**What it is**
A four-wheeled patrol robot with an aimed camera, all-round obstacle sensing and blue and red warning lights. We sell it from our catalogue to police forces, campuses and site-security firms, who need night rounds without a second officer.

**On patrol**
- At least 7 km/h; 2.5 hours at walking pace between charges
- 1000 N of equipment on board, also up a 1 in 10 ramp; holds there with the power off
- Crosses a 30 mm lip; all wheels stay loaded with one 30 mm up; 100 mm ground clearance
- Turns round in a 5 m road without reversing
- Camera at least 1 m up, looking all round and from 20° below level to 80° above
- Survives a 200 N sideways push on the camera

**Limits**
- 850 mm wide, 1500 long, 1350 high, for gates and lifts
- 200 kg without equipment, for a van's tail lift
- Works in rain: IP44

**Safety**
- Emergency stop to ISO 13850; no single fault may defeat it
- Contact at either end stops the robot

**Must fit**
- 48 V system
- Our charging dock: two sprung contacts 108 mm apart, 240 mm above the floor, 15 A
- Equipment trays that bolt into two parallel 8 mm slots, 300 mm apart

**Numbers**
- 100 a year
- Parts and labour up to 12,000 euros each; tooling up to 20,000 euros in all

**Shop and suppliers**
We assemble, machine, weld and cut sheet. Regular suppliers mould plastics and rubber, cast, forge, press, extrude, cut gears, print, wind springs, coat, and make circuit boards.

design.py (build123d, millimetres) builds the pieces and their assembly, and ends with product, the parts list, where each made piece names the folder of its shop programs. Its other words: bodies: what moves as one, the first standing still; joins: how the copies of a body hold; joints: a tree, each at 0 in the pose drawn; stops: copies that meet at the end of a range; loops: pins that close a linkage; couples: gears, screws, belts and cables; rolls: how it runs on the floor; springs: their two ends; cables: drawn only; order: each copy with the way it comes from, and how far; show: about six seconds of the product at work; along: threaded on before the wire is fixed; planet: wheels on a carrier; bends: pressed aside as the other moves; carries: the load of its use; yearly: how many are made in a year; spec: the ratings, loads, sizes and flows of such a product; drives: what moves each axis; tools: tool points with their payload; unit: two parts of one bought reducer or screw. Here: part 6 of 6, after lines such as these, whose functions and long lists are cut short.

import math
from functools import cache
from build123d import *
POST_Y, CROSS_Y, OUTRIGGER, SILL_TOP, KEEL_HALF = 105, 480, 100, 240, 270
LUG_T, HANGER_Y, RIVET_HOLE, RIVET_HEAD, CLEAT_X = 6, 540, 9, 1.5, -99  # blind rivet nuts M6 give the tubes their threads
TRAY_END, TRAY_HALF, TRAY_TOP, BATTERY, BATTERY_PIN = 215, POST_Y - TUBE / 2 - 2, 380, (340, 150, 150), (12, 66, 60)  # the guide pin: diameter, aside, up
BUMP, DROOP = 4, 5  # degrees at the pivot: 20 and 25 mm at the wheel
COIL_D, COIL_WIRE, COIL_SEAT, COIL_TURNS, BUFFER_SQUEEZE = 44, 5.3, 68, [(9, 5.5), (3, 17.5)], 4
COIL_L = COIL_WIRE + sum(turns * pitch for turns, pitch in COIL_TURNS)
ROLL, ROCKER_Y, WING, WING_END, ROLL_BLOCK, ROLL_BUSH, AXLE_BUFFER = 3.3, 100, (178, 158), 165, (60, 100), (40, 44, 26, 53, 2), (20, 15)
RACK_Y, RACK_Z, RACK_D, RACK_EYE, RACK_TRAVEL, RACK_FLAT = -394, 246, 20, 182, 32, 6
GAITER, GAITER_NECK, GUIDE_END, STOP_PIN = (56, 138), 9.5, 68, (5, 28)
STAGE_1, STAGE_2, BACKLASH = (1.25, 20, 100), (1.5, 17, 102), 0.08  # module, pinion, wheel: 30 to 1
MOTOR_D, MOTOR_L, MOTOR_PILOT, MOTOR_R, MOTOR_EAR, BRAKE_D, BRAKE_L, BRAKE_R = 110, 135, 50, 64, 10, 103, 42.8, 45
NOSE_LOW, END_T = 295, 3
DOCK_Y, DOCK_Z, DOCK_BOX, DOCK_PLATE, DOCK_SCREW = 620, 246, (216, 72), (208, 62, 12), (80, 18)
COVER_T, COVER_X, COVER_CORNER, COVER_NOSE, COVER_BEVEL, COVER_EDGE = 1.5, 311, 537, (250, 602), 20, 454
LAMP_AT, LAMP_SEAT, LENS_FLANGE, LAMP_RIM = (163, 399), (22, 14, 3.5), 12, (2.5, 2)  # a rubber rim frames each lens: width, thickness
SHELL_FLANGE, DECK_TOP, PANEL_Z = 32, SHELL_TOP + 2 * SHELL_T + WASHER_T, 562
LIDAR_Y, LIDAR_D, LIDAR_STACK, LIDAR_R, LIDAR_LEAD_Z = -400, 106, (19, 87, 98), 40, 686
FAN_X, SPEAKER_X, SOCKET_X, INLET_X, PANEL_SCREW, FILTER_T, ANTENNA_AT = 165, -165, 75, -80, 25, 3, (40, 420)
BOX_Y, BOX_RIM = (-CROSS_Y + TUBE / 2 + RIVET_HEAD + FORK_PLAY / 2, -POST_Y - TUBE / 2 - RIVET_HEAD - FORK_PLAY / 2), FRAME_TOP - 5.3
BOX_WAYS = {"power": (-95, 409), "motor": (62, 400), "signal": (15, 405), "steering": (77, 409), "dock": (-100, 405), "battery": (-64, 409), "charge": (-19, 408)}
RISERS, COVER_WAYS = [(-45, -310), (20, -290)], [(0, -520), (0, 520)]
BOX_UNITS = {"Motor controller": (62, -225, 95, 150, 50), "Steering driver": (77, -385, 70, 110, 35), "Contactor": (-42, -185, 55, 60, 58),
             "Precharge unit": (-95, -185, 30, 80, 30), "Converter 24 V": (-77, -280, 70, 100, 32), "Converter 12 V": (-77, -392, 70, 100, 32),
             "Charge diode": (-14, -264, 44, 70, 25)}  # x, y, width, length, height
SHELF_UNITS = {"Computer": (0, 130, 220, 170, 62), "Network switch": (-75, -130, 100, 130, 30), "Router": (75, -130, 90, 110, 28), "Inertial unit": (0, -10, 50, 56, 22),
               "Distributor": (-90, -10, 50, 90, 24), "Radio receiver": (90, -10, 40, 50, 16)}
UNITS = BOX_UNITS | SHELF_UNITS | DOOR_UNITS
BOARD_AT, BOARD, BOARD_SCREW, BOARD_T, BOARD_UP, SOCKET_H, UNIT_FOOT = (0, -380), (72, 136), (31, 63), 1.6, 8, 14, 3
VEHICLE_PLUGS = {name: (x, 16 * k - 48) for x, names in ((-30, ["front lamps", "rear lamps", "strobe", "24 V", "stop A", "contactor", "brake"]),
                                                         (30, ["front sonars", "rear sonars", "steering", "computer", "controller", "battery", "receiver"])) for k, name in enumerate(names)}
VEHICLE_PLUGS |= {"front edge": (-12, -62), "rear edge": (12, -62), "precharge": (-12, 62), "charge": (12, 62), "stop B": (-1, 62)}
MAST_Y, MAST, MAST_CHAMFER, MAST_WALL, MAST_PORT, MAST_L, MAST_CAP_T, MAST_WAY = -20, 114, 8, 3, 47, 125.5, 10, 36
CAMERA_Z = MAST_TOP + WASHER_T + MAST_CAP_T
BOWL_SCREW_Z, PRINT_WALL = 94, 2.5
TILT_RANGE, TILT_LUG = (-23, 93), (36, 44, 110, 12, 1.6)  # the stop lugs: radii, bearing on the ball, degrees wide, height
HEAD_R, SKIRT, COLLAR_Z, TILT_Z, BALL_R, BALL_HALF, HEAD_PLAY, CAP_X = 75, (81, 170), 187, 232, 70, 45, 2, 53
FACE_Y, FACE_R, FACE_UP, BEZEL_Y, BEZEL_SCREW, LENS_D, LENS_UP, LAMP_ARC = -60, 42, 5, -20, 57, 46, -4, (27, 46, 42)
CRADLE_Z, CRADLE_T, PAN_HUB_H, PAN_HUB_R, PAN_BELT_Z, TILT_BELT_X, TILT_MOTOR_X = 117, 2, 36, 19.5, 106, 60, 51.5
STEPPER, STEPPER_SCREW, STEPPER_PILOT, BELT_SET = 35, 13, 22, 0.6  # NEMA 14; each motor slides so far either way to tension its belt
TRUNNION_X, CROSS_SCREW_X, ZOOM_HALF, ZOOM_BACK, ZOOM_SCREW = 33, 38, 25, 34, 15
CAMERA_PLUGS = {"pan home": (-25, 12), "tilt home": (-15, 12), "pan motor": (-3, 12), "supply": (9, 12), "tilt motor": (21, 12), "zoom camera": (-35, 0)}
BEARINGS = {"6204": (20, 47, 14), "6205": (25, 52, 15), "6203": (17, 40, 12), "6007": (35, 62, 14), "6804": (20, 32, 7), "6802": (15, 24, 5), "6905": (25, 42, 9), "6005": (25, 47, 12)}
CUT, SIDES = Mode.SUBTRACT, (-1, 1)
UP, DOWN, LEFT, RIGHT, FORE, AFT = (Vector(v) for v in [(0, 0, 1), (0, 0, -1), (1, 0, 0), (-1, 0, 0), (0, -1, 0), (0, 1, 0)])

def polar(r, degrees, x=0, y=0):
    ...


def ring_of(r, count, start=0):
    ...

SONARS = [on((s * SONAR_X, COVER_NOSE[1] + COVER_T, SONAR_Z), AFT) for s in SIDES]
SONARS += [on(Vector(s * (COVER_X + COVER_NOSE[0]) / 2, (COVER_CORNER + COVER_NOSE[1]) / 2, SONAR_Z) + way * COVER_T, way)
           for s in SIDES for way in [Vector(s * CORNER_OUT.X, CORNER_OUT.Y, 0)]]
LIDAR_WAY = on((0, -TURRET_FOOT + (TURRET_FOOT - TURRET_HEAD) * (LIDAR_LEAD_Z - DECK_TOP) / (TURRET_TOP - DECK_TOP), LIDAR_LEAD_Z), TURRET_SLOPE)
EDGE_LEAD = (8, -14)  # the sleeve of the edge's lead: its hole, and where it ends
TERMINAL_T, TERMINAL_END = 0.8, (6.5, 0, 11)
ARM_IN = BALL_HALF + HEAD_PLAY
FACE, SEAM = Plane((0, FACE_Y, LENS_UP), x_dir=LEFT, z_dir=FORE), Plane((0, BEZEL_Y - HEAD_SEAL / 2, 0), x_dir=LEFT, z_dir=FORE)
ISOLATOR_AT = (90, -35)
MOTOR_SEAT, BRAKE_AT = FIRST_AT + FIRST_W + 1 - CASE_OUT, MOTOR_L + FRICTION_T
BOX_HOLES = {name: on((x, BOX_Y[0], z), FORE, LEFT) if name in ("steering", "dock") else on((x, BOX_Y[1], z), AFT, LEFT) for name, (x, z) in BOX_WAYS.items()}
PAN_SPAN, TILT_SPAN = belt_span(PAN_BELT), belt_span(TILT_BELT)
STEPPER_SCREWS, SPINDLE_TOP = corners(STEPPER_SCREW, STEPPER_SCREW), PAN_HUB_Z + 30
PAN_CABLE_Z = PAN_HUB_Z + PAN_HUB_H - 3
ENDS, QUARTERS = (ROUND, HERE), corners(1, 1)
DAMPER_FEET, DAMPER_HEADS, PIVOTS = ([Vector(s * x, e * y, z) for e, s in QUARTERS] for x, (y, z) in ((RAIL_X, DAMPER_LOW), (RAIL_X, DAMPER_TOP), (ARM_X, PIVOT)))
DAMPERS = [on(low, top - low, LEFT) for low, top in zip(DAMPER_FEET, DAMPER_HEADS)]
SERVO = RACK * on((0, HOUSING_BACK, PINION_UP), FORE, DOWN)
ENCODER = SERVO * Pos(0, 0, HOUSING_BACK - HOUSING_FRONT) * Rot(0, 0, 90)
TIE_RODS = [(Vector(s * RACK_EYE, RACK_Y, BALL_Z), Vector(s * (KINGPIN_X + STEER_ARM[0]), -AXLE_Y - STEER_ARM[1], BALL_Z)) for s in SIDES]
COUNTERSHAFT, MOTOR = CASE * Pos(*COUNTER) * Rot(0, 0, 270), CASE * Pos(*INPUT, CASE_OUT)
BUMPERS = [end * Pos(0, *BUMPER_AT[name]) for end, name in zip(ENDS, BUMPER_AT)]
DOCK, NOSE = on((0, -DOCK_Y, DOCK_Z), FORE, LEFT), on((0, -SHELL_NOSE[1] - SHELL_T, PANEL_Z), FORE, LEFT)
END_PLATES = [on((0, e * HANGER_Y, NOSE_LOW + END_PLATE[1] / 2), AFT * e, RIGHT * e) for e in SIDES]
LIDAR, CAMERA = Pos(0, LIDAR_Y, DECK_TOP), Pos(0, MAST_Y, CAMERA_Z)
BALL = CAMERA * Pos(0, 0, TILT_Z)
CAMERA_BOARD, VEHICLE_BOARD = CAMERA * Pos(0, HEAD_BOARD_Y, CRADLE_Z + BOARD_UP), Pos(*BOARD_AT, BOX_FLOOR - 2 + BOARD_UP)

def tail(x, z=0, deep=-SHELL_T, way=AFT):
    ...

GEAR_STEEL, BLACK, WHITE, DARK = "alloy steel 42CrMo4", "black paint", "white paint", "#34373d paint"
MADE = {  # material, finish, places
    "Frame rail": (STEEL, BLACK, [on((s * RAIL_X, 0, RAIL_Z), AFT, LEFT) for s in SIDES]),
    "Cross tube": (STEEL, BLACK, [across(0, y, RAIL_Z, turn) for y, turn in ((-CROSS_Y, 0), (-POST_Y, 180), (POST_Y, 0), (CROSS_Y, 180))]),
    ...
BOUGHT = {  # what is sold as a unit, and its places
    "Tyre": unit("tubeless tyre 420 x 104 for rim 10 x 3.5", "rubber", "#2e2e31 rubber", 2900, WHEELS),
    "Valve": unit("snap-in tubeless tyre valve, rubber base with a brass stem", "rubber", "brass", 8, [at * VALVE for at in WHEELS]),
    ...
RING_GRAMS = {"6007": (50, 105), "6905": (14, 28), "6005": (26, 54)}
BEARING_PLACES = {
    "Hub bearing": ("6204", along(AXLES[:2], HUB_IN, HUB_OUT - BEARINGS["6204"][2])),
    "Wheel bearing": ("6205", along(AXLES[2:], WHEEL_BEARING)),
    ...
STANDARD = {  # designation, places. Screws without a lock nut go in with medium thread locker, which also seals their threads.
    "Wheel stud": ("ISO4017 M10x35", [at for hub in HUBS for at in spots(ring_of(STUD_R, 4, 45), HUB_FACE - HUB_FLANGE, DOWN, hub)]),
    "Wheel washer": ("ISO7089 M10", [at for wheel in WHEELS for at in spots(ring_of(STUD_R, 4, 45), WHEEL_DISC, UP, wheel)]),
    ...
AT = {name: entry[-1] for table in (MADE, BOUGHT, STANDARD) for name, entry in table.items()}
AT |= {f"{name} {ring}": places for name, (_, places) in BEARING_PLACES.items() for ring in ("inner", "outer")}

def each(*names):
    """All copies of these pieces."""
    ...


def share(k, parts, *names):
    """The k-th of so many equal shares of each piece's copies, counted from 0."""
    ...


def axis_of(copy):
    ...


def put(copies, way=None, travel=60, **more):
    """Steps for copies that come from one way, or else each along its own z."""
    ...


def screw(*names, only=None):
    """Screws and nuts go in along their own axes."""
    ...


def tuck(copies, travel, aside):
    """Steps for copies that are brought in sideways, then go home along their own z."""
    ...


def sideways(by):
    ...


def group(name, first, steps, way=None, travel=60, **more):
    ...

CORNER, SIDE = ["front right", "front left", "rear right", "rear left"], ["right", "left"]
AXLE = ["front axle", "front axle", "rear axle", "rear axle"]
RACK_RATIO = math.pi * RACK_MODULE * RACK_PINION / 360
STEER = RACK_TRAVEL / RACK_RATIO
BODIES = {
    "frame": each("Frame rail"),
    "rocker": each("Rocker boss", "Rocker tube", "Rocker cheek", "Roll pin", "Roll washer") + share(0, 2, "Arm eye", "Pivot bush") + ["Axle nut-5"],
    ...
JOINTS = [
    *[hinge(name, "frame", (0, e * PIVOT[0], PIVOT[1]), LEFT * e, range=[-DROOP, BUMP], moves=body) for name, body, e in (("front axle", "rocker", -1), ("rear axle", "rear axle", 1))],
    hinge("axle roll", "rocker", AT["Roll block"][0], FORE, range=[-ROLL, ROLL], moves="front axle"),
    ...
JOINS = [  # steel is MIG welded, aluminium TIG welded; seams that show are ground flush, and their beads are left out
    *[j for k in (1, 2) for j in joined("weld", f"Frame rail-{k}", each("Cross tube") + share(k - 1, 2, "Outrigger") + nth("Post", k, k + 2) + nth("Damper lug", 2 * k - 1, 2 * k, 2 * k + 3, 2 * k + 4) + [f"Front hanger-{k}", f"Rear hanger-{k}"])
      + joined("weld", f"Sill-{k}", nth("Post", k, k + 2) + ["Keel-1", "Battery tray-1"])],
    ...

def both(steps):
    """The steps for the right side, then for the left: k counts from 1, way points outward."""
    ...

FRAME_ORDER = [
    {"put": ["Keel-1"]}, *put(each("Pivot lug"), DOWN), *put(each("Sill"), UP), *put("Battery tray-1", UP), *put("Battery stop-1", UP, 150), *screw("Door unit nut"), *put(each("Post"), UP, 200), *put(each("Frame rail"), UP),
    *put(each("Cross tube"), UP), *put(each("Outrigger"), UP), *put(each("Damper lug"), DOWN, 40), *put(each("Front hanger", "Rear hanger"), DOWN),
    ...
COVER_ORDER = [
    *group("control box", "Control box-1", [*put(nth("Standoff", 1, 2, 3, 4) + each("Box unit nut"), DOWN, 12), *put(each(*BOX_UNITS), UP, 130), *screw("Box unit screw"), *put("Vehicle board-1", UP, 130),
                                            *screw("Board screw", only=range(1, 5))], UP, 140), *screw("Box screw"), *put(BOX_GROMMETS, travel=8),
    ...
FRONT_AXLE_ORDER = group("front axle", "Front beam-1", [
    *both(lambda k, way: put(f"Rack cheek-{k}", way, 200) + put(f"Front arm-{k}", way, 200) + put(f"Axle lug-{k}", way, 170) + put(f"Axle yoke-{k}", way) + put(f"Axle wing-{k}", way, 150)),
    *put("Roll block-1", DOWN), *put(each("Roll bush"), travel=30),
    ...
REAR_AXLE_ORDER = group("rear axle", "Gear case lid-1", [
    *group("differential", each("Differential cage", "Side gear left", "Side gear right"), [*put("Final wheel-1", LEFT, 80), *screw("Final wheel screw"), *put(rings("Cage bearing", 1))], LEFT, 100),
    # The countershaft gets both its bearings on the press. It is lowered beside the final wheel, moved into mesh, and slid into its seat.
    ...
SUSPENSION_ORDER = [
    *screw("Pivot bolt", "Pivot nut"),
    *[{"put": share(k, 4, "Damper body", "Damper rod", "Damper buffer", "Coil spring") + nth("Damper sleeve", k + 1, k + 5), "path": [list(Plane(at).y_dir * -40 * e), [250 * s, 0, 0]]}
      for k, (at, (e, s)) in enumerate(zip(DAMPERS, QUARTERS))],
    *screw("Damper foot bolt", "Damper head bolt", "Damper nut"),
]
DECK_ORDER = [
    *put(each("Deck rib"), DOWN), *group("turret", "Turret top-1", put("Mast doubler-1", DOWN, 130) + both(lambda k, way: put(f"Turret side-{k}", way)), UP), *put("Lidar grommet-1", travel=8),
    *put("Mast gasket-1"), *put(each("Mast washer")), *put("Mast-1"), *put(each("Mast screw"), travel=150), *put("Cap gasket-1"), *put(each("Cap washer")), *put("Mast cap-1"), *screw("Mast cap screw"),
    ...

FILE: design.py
BODY_ORDER = [
    *put(each("Rubber mount"), travel=20), *group("tray", "Electronics tray-1", screw("Tray unit nut") + put(each(*SHELF_UNITS), UP) + screw("Tray unit screw"), UP), *screw("Tray screw"),
    *put("Shell seal-1", UP, 150), *put(each("Seal spacer"), UP, 20),
    *group("shell", "Shell nose-1", [*screw("Strobe nut"), *put("Deck end nut-1", travel=10),
                                     *both(lambda k, way: group(f"{SIDE[k - 1]} shell side", f"Shell side-{k}", tuck(share(k - 1, 2, "Shell nut", "Deck nut"), 10, sideways(-100)), way)),
                                     *group("tail", "Shell tail-1", put("Deck end nut-2", travel=10), AFT),
                                     *put(each("Panel ring")[:3], travel=10), *put(each("Strobe base", "Strobe lens blue", "Strobe lens red"), FORE), *screw("Strobe screw"), *put(each("Stop button", "Charge socket"), AFT), *put(["Switch nut-2", "Socket nut-1"], FORE),
                                     *put(each("Vent ring"), FORE), *put(each("Filter", "Speaker"), FORE), *put("Fan-1", FORE), *put(each("Sealing washer"), AFT),
                                     *screw("Fan screw", "Panel screw"), *put(each("Panel lock nut"), FORE, 120)], UP, 200), *screw("Shell screw"),
    *put("Deck seal-1"), *put(each("Deck washer")), *group("deck", "Deck-1", DECK_ORDER, UP), *screw("Deck screw"),
    *both(lambda k, way: group(f"{SIDE[k - 1]} door", f"Door-{k}", put(share(k - 1, 2, "Door stud"), DOWN, 15), path=[[0, 0, -14], list(way * 120)])), *screw("Door screw"),
    *[step for k, way in ((1, FORE), (2, AFT)) for step in group(f"bumper {k}", f"Bumper-{k}", put(share(k - 1, 2, "Bumper lug"), -way, 30) + put(f"Safety edge-{k}", way, 30) + put(share(k - 1, 2, "Bumper cap"), travel=25), way, 150)],
    *screw("Bumper bolt"),
    # Each tyre is levered over its rim's lip, with the far bead in the well
    *[step for k, corner in enumerate(CORNER) for step in group(f"{corner} wheel", f"Wheel-{k + 1}", [*put(f"Valve-{k + 1}", -axis_of(f"Valve-{k + 1}"), 35), {"put": [f"Tyre-{k + 1}"], "in_place": "opened"}], axis_of(f"Wheel-{k + 1}"), 130)],
    *put(each("Wheel washer"), travel=25), *screw("Wheel nut"), *put(each("Wheel cap"), travel=25),
]


def cable(d, finish, *points):
    """A cable through points, its corners rounded to 3 d. It starts on the frame, or on the body named first.
    A point given as (body, point) is the tip of a slack bow, and the cable goes on to that body."""
    body, points = (points[0], points[1:]) if isinstance(points[0], str) else ("frame", points)
    bows = {k: p[0] for k, p in enumerate(points) if isinstance(tuple(p)[0], str)}
    points = [Vector(p[1] if k in bows else p) for k, p in enumerate(points)]
    ways = [(b - a).normalized() for a, b in zip(points, points[1:])]
    through = [(body, points[0], ways[0])]
    for k, (come, go) in enumerate(zip(ways, ways[1:]), 1):
        reach = 3.1 * d * math.tan(math.radians(come.get_angle(go)) / 2)
        body = bows.get(k, body)
        through += [] if k in bows else [(body, points[k] - come * reach, come), (body, points[k] + go * reach, go)]
    return {"d": d, "finish": finish, "through": [[name, list(p), list(way)] for name, p, way in through + [(body, points[-1], ways[-1])]]}


def socket(name, dx=0, dy=0):
    """A place on the socket strip of a bought unit."""
    return AT[name][0].position + Vector(dx, dy, UNITS[name][4] + SOCKET_H)


def plug(name):
    return (VEHICLE_BOARD * Pos(*VEHICLE_PLUGS[name], BOARD_T)).position


def head(x, y, z):
    return CAMERA.position + Vector(x, y, z)


def head_plug(name):
    return (CAMERA_BOARD * Pos(*CAMERA_PLUGS[name], BOARD_T)).position


def level(p, z):
    return Vector(*tuple(p)[:2], z)


def hop(a, b, z):
    """From a up to the height z, across, and on to b."""
    return [a, level(a, z), level(b, z), b]


def way_out(start, z, name, dx=0, dz=0):
    """From a socket in the control box out through one of its grommets."""
    at = BOX_HOLES[name] * Pos(0, 0, -32)
    return [start, level(start, z), (at.position.X + dx, at.position.Y - 30 * Plane(at).z_dir.Y * (z != at.position.Z + dz), z), at.position + Vector(dx, 0, dz)]


def way_up(start, z, way, dx, dy, top):
    """From a socket in the control box up through the cover's hatch."""
    return hop(start, (RISERS[way][0] + dx, RISERS[way][1] + dy, top), z)


def from_fuses(dy, x, z=BOX_WAYS["power"][1]):
    """From the fuse block over the battery and the leads that run aft, to x."""
    start = socket(FUSES, 0, dy)
    return [start, level(start, OVER_Z), (x + 46, start.Y, OVER_Z), (x, start.Y, z)]


def from_battery(dy, x):
    """From the battery's socket under the power leads, and toward the control box at x."""
    return [*hop(BATTERY_SOCKET + AFT * dy, (x, dy, 0), PHASE_Z)[:3], (x, -90, PACK_Z)]


def service_loop(start, z, x, y, end):
    """Out to the side and forward to y, and back to end: slack that lets the deck be stood on edge beside its opening."""
    inner = x - math.copysign(35, x)
    return [start, level(start, z), (x, start.Y, z), (x, y, z), (inner, y, z), (inner, end[1], z), (*end, z)]


def end_harness(k, end):
    """The lamps and the sonars of one end, each on a chain, and its safety edge."""
    e, y, edge = SIDES[k], COVER_NOSE[1], (BUMPERS[k] * Pos(0, EDGE_LEAD[1])).position
    lamp = lambda s, dx=0: Vector(s * (LAMP_AT[0] + dx), e * (y - 26), LAMP_AT[1])
    sonar = lambda n, dz: [(ENDS[k] * SONARS[n] * Pos(0, 0, -deep)).position + UP * dz for deep in (22, 40)]
    down = lambda name, dx, z: [*way_up(plug(f"{end} {name}"), z, 1, dx, 5 * e, 480), (dx, COVER_WAYS[k][1], 480), (dx, COVER_WAYS[k][1], 442), (dx, e * (y - 42 + dx), 442)]
    return [cable(3, LEAD, *down("lamps", -6, 412 + 4 * k), (-LAMP_AT[0] - 5, e * (y - 46), 442), (-LAMP_AT[0] - 5, e * (y - 46), LAMP_AT[1]), lamp(-1, 5)),
            cable(3, LEAD, lamp(-1, -5), lamp(-1, -5) + FORE * e * 16, lamp(1) + FORE * e * 16, lamp(1)),
            cable(3, LEAD, *down("sonars", 6, 420 + 4 * k), level(sonar(1 - (k == 0), 5)[1], 442), *sonar(1 - (k == 0), 5)[::-1]),
            cable(3, LEAD, *down("edge", 0, 436 + 4 * k)[:-1], (0, e * 495, 300), (0, e * 495, edge.Z), edge),
            *[cable(3, LEAD, *sonar(a, dz), *sonar(b, dz)[::-1]) for a, b, dz in ((0, 1, -5), (0, 2, 0), (1, 3, 0))]]


RED, LEAD, NET = "red rubber", "black rubber", "blue rubber"
FUSES, DIODE, CONTROLLER, DRIVER, SWITCH, OUTLETS = "Fuse holder", "Charge diode", "Motor controller", "Steering driver", "Network switch", "Distributor"
BATTERY_SOCKET, ISOLATOR = Vector(-BATTERY[0] / 2 - 11, 0, SILL_TOP + BATTERY[2] - 18), (END_PLATES[1] * Pos(*ISOLATOR_AT, END_T - 45)).position
(POWER_X, POWER_Z), (PHASE_X, PHASE_Z), (SIGNAL_X, SIGNAL_Z), (STEER_X, STEER_Z), (DOCK_X, DOCK_WAY_Z), (PACK_X, PACK_Z), (CHARGE_X, CHARGE_Z) = BOX_WAYS.values()
OVER_Z = POWER_Z + 8
motor_side = lambda x, r: (MOTOR * Pos(*polar(r, 135), x)).position

# Rails, all from the 48 V 20 Ah battery (60 A peak, its own 80 A fuse) through the isolator and the fuse block. Its leads are single, 10 mm2, and the dock has two of 2.5; other cables have their return inside:
#   those of 8 across hold 2 x 2.5 mm2, those of 6 hold 2 x 1.5.
#   Charging, 15 A: the dock strips and the charge socket feed the battery's own charging port through the charge diode and a 20 A fuse in the fuse block, in 2.5 mm2 throughout;
#     socket and diode bear 25 A. Their bare metal is dead, the isolator cuts every load even on the dock,
#     and the pack charges with the robot off. The diode tells the vehicle board which input is live, and the board keeps the drives off while a cord is in; the pack reports on CAN.
#   48 V, 60 A fuse, switched by the contactor: motor controller (drive motor, 6 mm2 phases; its encoder) and, from the same terminals, steering driver (servo; absolute encoder).
#     The precharge unit lies across the contactor's main terminals, and fills the drivers' 2000 uF at 1.2 A for 0.5 s before it closes. The board reads the mirror contact before each start.
#   48 V, 15 A fuse: the two converters, one looped from the other.
#   24 V 10 A converter: vehicle board (four lamps, strobe, eight sonars on RS-485, radio receiver on S.BUS, CAN to both drivers, battery and computer), which switches the coils of contactor, precharge and brake.
#     The stop button has two channels, each with its own contact, lead and plug: A opens the 24 V feed of these coils, B their return, as either safety edge does. Each alone drops the contactor,
#     both drivers' enable inputs and the brake. The board reads both, and allows no start once they have differed for 0.1 s; a short from one to the other blows its fuse.
#   12 V 15 A converter: distributor, with a lead each to computer (1.5 mm2, 6.1 A with its fan, speaker and inertial unit), switch and router. Blue cables are Ethernet;
#     those of lidar and camera head also hold a supply pair of 0.75 mm2, which leaves them at the switch's plug for the distributor.
#   Camera head, 12 V 3 A through two ways a pole of the slip ring: zoom camera, infrared lamp, and camera board (pan and tilt steppers, two home switches), which takes its commands from the zoom camera's RS-485.
#     The steppers run in 1/32 steps (0.014 degrees) and hold at 30% current, so the head draws 9 W at rest and 2.1 A at most.
# The looms are tied down every 150; the ties and the plug housings are left out
CABLES = [
    cable(7, RED, *hop(BATTERY_SOCKET + AFT * 30, (CLEAT_X - 8, 30, POWER_Z), POWER_Z)[:3], (CLEAT_X - 8, 440, POWER_Z), (ISOLATOR.X - 5, 440, ISOLATOR.Z), ISOLATOR + RIGHT * 5),
    cable(7, RED, *from_fuses(43, CLEAT_X + 8), (CLEAT_X + 8, 440, POWER_Z), (ISOLATOR.X + 5, 440, ISOLATOR.Z), ISOLATOR + LEFT * 5),
    cable(7, LEAD, *hop(BATTERY_SOCKET + AFT * 15, socket(FUSES, 0, 20), OVER_Z)),
    cable(7, RED, *from_fuses(-20, POWER_X + 4), (POWER_X + 4, -160, POWER_Z), *hop((POWER_X + 4, -199, 0), socket("Contactor", -3, -14), 438)[1:]),

    cable(7, RED, *hop(socket("Contactor", 5, 12), socket(CONTROLLER, -5, 40), 438)),
    cable(7, LEAD, *from_fuses(-5, POWER_X - 4), (POWER_X - 4, -180, POWER_Z), *hop((POWER_X - 4, -222, 0), socket(CONTROLLER, -5, 3), 440)[1:]),
    cable(6, LEAD, *hop(socket(CONTROLLER, 5, 30), socket(DRIVER, -5, 35), 440)),
    cable(4, RED, *hop(socket("Precharge unit", 6, -22), socket("Contactor", -8, -20), 427)),
    cable(3, LEAD, *hop(plug("precharge"), socket("Precharge unit", -5, -28), 397)),
    cable(8, LEAD, *hop(BATTERY_SOCKET, socket(FUSES, 0, 5), OVER_Z)),
    cable(8, LEAD, *from_fuses(31, CHARGE_X, CHARGE_Z), level(socket(DIODE, -5, 22), CHARGE_Z), socket(DIODE, -5, 22)),
    cable(4, LEAD, *from_battery(-30, PACK_X + 4), (PACK_X + 4, -328, PACK_Z), (PACK_X + 4, -356, 394), *hop((0, -356, 0), plug("battery"), 394)[1:]),
    cable(3, LEAD, *hop(socket(DIODE, 8, 10), plug("charge"), 394)),
    cable(6, LEAD, *from_fuses(-40, PACK_X - 5), level(socket("Converter 24 V", 8, 15), PACK_Z), socket("Converter 24 V", 8, 15)),
    cable(6, LEAD, *hop(socket("Converter 24 V", -5, -30), socket("Converter 12 V", -5, 30), 408)),
    cable(4, LEAD, *hop(socket("Converter 24 V", 5, -30), plug("24 V"), 402)),
    cable(4, LEAD, *hop(plug("contactor"), socket("Contactor", 6, -14), 428)),
    cable(4, LEAD, *hop(plug("controller"), socket(CONTROLLER, -5, -55), 432)),
    cable(4, LEAD, *hop(plug("steering"), socket(DRIVER, -5, -35), 406)),
    # Rear axle
    cable(11, "orange rubber", (PHASE_X, BOX_UNITS[CONTROLLER][1] + BOX_UNITS[CONTROLLER][3] / 2 - 8, PHASE_Z), (PHASE_X, 130, PHASE_Z), ("rear axle", (80, 235, 240)),
          (MOTOR * Pos(-60, MOTOR_D / 2 + 7, 32)).position, (MOTOR * Pos(-18, MOTOR_D / 2 + 7, 32)).position),
    *[cable(4, LEAD, *way_out(start, z, "signal", dx), (SIGNAL_X + dx, 60, SIGNAL_Z), (100 + dx, 130, SIGNAL_Z + 8), ("rear axle", (108 + dx, 240, 250)), motor_side(56 + dx, 84 + dx), motor_side(x, 84 + dx), motor_side(x, r))
      for start, z, dx, x, r in ((plug("brake"), 424, -3, BRAKE_AT + 26, BRAKE_D / 2), (socket(CONTROLLER, -5, -20), 424, 3, BRAKE_AT + BRAKE_L + 11, 19))],
    # Front axle and dock
    cable(7, "orange rubber", *way_out(socket(DRIVER, 5, 10), 420, "steering", 3)[:2], (STEER_X + 3, BOX_Y[0] + 40, STEER_Z), (STEER_X + 3, -492, STEER_Z), (STEER_X + 3, -492, 330), (STEER_X + 3, -390, 330),
          ("front axle", (STEER_X + 36, -227, 302)), (SERVO * Pos(-32.5, 0, -135)).position + LEFT * 10),
    cable(4, LEAD, *hop(socket(DRIVER, -4, -20), (STEER_X - 4, -484, STEER_Z), STEER_Z)[:3], (STEER_X - 4, -484, 370), ("front axle", (STEER_X + 40, -484, 250)), ENCODER.position + Vector(40, -50, 0), ENCODER.position + Vector(10, -40, 0), ENCODER.position + Vector(10, -14, 0)),
    *[cable(4, finish, lug, (lug.X, 30 - DOCK_Y, lug.Z), (lug.X, 45 - DOCK_Y, DOCK_Z + 27), (DOCK_X + 3 * s, -485, DOCK_Z + 27),
            (DOCK_X + 3 * s, -485, DOCK_WAY_Z), (DOCK_X + 3 * s, -420, DOCK_WAY_Z), level(socket(DIODE, 5 * s, -22), DOCK_WAY_Z + 6), socket(DIODE, 5 * s, -22))
      for s, finish, at in zip(SIDES, (LEAD, RED), AT["Ring terminal"]) for lug in [(at * Pos(*TERMINAL_END)).position]],
    *end_harness(0, "front"), *end_harness(1, "rear"),
    # Shell
    cable(4, LEAD, *way_up(plug("strobe"), 428, 1, 0, 0, 492), (0, -570, 492), (0, -570, PANEL_Z), NOSE.position),
    *[cable(4, LEAD, *way_up(plug(name), z, way, *aside, 492), (30 * s, 490, 492), (6 * s, 490, PANEL_Z), tail(6 * s, 0, 45).position)
      for name, z, way, aside, s in (("stop A", 446, 0, (4, 4), -1), ("stop B", 448, 1, (6, 16), 1))],
    cable(8, LEAD, *way_up(socket(DIODE), 430, 0, -4, 4, 502), (SOCKET_X, 530, 502), (SOCKET_X, 530, PANEL_Z), tail(SOCKET_X, 0, 22).position),
    cable(6, LEAD, *way_up(socket("Converter 12 V", 5, 30), 420, 0, -4, -4, 590), level(socket(OUTLETS, -6, -32), 590), socket(OUTLETS, -6, -32)),
    cable(6, LEAD, *hop(socket(OUTLETS, 0, 30), socket("Computer", -5, -25), 619)),
    *[cable(d, LEAD, *hop(socket(OUTLETS, *outlet), to, z)) for d, outlet, to, z in ((4, (6, -32), socket(SWITCH, 8, 52), 581), (4, (6, 10), socket("Router", -5, 25), 581),
                                                                                    (3, (-6, -8), socket(SWITCH, 0, -30), 585), (3, (-6, -20), socket(SWITCH, -5, 15), 577))],
    cable(3, LEAD, *way_up(plug("receiver"), 400, 1, 12, 0, 575), (125, -100, 575), *hop((125, 140, 0), socket("Radio receiver", 0, -15), 575)[1:]),
    cable(4, LEAD, *way_up(plug("computer"), 454, 0, 4, -4, 615), level(socket("Computer", -5, -65), 615), socket("Computer", -5, -65)),
    cable(6, NET, *hop(socket(SWITCH, -5, 45), socket("Computer", -5, -45), 619)),
    cable(6, NET, *hop(socket(SWITCH, 5, 0), socket("Router"), 590)),
    cable(4, LEAD, *hop(socket("Inertial unit", 5, 10), socket("Computer", 5, -65), 615)),
    *[cable(3, LEAD, *service_loop(socket(name, 5, dy), z, 230, -150, end), (*end, DECK_TOP - 14))
      for (name, dy, z), (dx, da) in zip((("Router", 35, 598), ("Inertial unit", -10, 592), ("Radio receiver", 12, 587)), ring_of(2.4, 3, 90)) for end in [(ANTENNA_AT[0] + dx, ANTENNA_AT[1] + da)]],
    *[cable(3, LEAD, socket("Computer", x / 33, 65), level(socket("Computer", x / 33, 65), 612), (x, 480, 612), (x, 530, PANEL_Z), tail(x, 0, deep).position) for x, deep in ((FAN_X, FILTER_T + 25), (SPEAKER_X, 30))],
    cable(5, NET, *service_loop(socket(SWITCH, 5, -30), 605, -170, -380, (0, -90)), (0, -120, 668), *[(LIDAR_WAY * Pos(0, 0, z)).position for z in (-26, 21)],
          (LIDAR * Pos(0, LIDAR_D / 2 + 26, 10)).position, (LIDAR * Pos(0, LIDAR_D / 2 + 10, 10)).position),
    cable(5, NET, *service_loop(socket(SWITCH, 5, 15), 605, 170, -300, (0, MAST_Y)), head(0, 0, SPINDLE_TOP - 24)),
    # Camera head, from the slip ring's turning side
    cable(2, LEAD, "pan", head(0, 0, PAN_CABLE_Z - 1.5), head(-22, -22, PAN_CABLE_Z - 1.5), head(-16, -36, PAN_CABLE_Z - 1.5), level(head_plug("supply"), CAMERA_Z + PAN_CABLE_Z - 1.5), head_plug("supply")),
    cable(2, NET, "pan", head(0, 0, PAN_CABLE_Z + 0.5), head(-22, -22, PAN_CABLE_Z + 0.5), head(-63, -8, PAN_CABLE_Z), head(-65, 0, 190), head(-65, 0, TILT_Z), head(-48, 0.1, TILT_Z),
          ("tilt", head(-40, 2.5, TILT_Z)), head(-ZOOM_HALF, 0, TILT_Z)),
    cable(1.5, LEAD, "pan", head_plug("zoom camera"), level(head_plug("zoom camera"), CAMERA_Z + 142), head(-64, -18, 150), head(-62, -2, 200), head(-62, 0, TILT_Z - 2.2), head(-48, -0.1, TILT_Z - 2.2),
          ("tilt", head(-40, -2, TILT_Z - 2.2)), head(-ZOOM_HALF, 0, TILT_Z - 2.2)),
    cable(2, LEAD, "pan", head_plug("pan motor"), level(head_plug("pan motor"), CAMERA_Z + 138), head(-38, -18, 138), head(-38, PAN_SPAN, 138), head(-STEPPER / 2, PAN_SPAN, 138)),
    cable(2, LEAD, "pan", head_plug("tilt motor"), level(head_plug("tilt motor"), CAMERA_Z + 140), head(38, -36, 140), head(38, -STEPPER / 2, 140)),
    cable(1.5, LEAD, "pan", head_plug("pan home"), level(head_plug("pan home"), CAMERA_Z + 134), head(-45, 5, 134), head(-45, 5, CRADLE_Z - 1.5), head(-23, 0, CRADLE_Z - 1.5)),
    cable(1.5, LEAD, "pan", head_plug("tilt home"), level(head_plug("tilt home"), CAMERA_Z + 142), head(-58, -16, 146), head(-58, -12, TILT_Z - 30), head(-ARM_IN - PRINT_WALL - 3, 0, TILT_Z - 30)),
    cable(1.5, LEAD, "tilt", head(0, -32, TILT_Z + 21), head(0, -40, TILT_Z + 21), head(0, -47, TILT_Z + 32), head(0, FACE_Y + 5.6, TILT_Z + 32)),
]

product = {
    "name": "Wheeled police patrol robot",
    "yearly": 100,
    "pieces": {
        **{name: {"folder": name.lower().replace(" ", "_"), "material": material, "finish": finish, **({"inside": BLACK} if name == "Wheel" else {})} for name, (material, finish, _) in MADE.items()},
        **{name: entry for name, (entry, _) in BOUGHT.items()},
        **{f"{name} {ring}": {"bought": "BEARING " + size} if size not in RING_GRAMS
           else {"bought": f"ball bearing {size}-2RS, " + " x ".join(map(str, BEARINGS[size])), "material": "bearing steel", "finish": "ground steel", "grams": RING_GRAMS[size][k]}
           for name, (size, _) in BEARING_PLACES.items() for k, ring in enumerate(("inner", "outer"))},
        **{name: {"bought": designation} for name, (designation, _) in STANDARD.items()},
    },
    "bodies": BODIES,
    "joins": JOINS,
    "joints": JOINTS,
    "stops": [{"joint": AXLE[k], "at": at, "between": [f"{name}-{k + 1}", f"Damper body-{k + 1}"]} for k in (0, 2) for at, name in ((-DROOP, "Damper rod"), (BUMP, "Damper buffer"))]
    + [{"joint": "axle roll", "at": s * ROLL, "between": share(k, 2, "Axle buffer", "Axle wing")} for k, s in enumerate(SIDES)]
    + [{"joint": "tilt", "at": at, "between": each("Camera ball", "Camera yoke")} for at in TILT_RANGE],
    "bends": [list(pair) for pair in zip(each("Damper buffer", "Axle buffer"), each("Damper body", "Axle wing"))],
    "loops": [*[{"between": [f"{corner} damper rod", "frame"], "at": list(head), "axis": list(LEFT), **({"type": "ball"} if "front" in corner else {})} for corner, head in zip(CORNER, DAMPER_HEADS)],
              *[{"between": [f"{side} tie rod", f"{side} knuckle"], "at": list(outer), "axis": list(UP)} for side, (_, outer) in zip(SIDE, TIE_RODS)]],
    "couples": [
        {"follows": "rack", "drive": "steering", "ratio": RACK_RATIO, "between": ["Rack-1", "Steering pinion-1"]},
        {"follows": "countershaft", "drive": "drive", "ratio": -STAGE_2[2] / STAGE_2[1], "between": ["Countershaft-1", "Final wheel-1"]},
        {"follows": "motor", "drive": "countershaft", "ratio": -STAGE_1[2] / STAGE_1[1], "between": ["Motor pinion-1", "First wheel-1"]},
        *[{"follows": f"rear {side} wheel", "drive": "drive", "ratio": 1, "between": [f"Side gear {side}-1", "Differential cage-1"], "unit": True} for side in SIDE],
        {"follows": "pan motor", "drive": "pan", "between": ["Motor pulley-1", "Pan pulley-1"], "belt": "Pan belt-1", "planet": True},
        {"follows": "tilt motor", "drive": "tilt", "between": ["Motor pulley-2", "Tilt pulley-1"], "belt": "Tilt belt-1"},
    ],
    "springs": [{"copy": f"Coil spring-{k + 1}", "from": [f"{corner} damper", list((at * Pos(0, 0, COIL_SEAT)).position)], "to": [f"{corner} damper rod", list((at * Pos(0, 0, COIL_SEAT + COIL_L)).position)]}
                for k, (corner, at) in enumerate(zip(CORNER, DAMPERS))]
    + [{"copy": f"Gaiter-{k + 1}", "from": ["front axle", [s * GAITER[0], RACK_Y, RACK_Z]], "to": ["rack", [s * GAITER[1], RACK_Y, RACK_Z]]} for k, s in enumerate(SIDES)],
    "rolls": {"along": list(FORE), "wheels": [[f"{corner} wheel", f"Tyre-{k + 1}"] for k, corner in enumerate(CORNER)], "driven_by": "rear left wheel"},
    "drives": [
        {"joint": "drive", "by": ["Motor stator-1", "Motor rotor-1"], "rated": 90, "peak": 200, "speed": 600, "brake": True},  # 3.2 N m x 30 x 0.94; 100 rpm is 7.9 km/h
        {"joint": "steering", "by": ["Servo case-1", "Servo shaft-1"], "rated": 20, "peak": 32, "speed": 300},  # 0.48 N m x 50 x 0.85; 1180 N on the rack
        {"joint": "pan", "by": ["Pan motor-1", "Pan motor shaft-1"], "rated": 0.5, "peak": 0.95, "speed": 60},  # 0.25 N m x 4 x 0.95 holding, half of it running
        {"joint": "tilt", "by": ["Tilt motor-1", "Tilt motor shaft-1"], "rated": 0.23, "peak": 0.45, "speed": 40},  # 0.12 N m x 4 x 0.95
    ],
    "tools": [{"on": "Lens window-1", "at": list((BALL * Location(FACE)).position), "payload_kg": 0}],  # the camera carries nothing
    "carries": [{"on": each("Payload rail"), "newtons": 1000}],  # each lies right over a frame rail, with the cover squeezed between
    "cables": CABLES,
    "order": FRAME_ORDER + FRONT_AXLE_ORDER + REAR_AXLE_ORDER + SUSPENSION_ORDER + COVER_ORDER + BODY_ORDER,
    "show": [
        {"move": {"drive": 200, "pan": 50}, "seconds": 1.5},
        {"move": {"drive": 330, "steering": STEER, "pan": -100, "tilt": 45, "front axle": 2, "axle roll": 1.6}, "seconds": 1.5},
        {"light": True, "move": {"drive": 460, "steering": -STEER, "pan": 100, "tilt": -15, "front axle": 0, "axle roll": 0, "rear axle": 2}, "seconds": 2},
        {"move": {"drive": 560, "steering": 0, "pan": 0, "tilt": 0, "rear axle": 0}, "seconds": 1.5},
    ],
    "spec": {"size": [770, 1347, 1213], "grams": 162000, "volts": 48, "ip": 44},
}
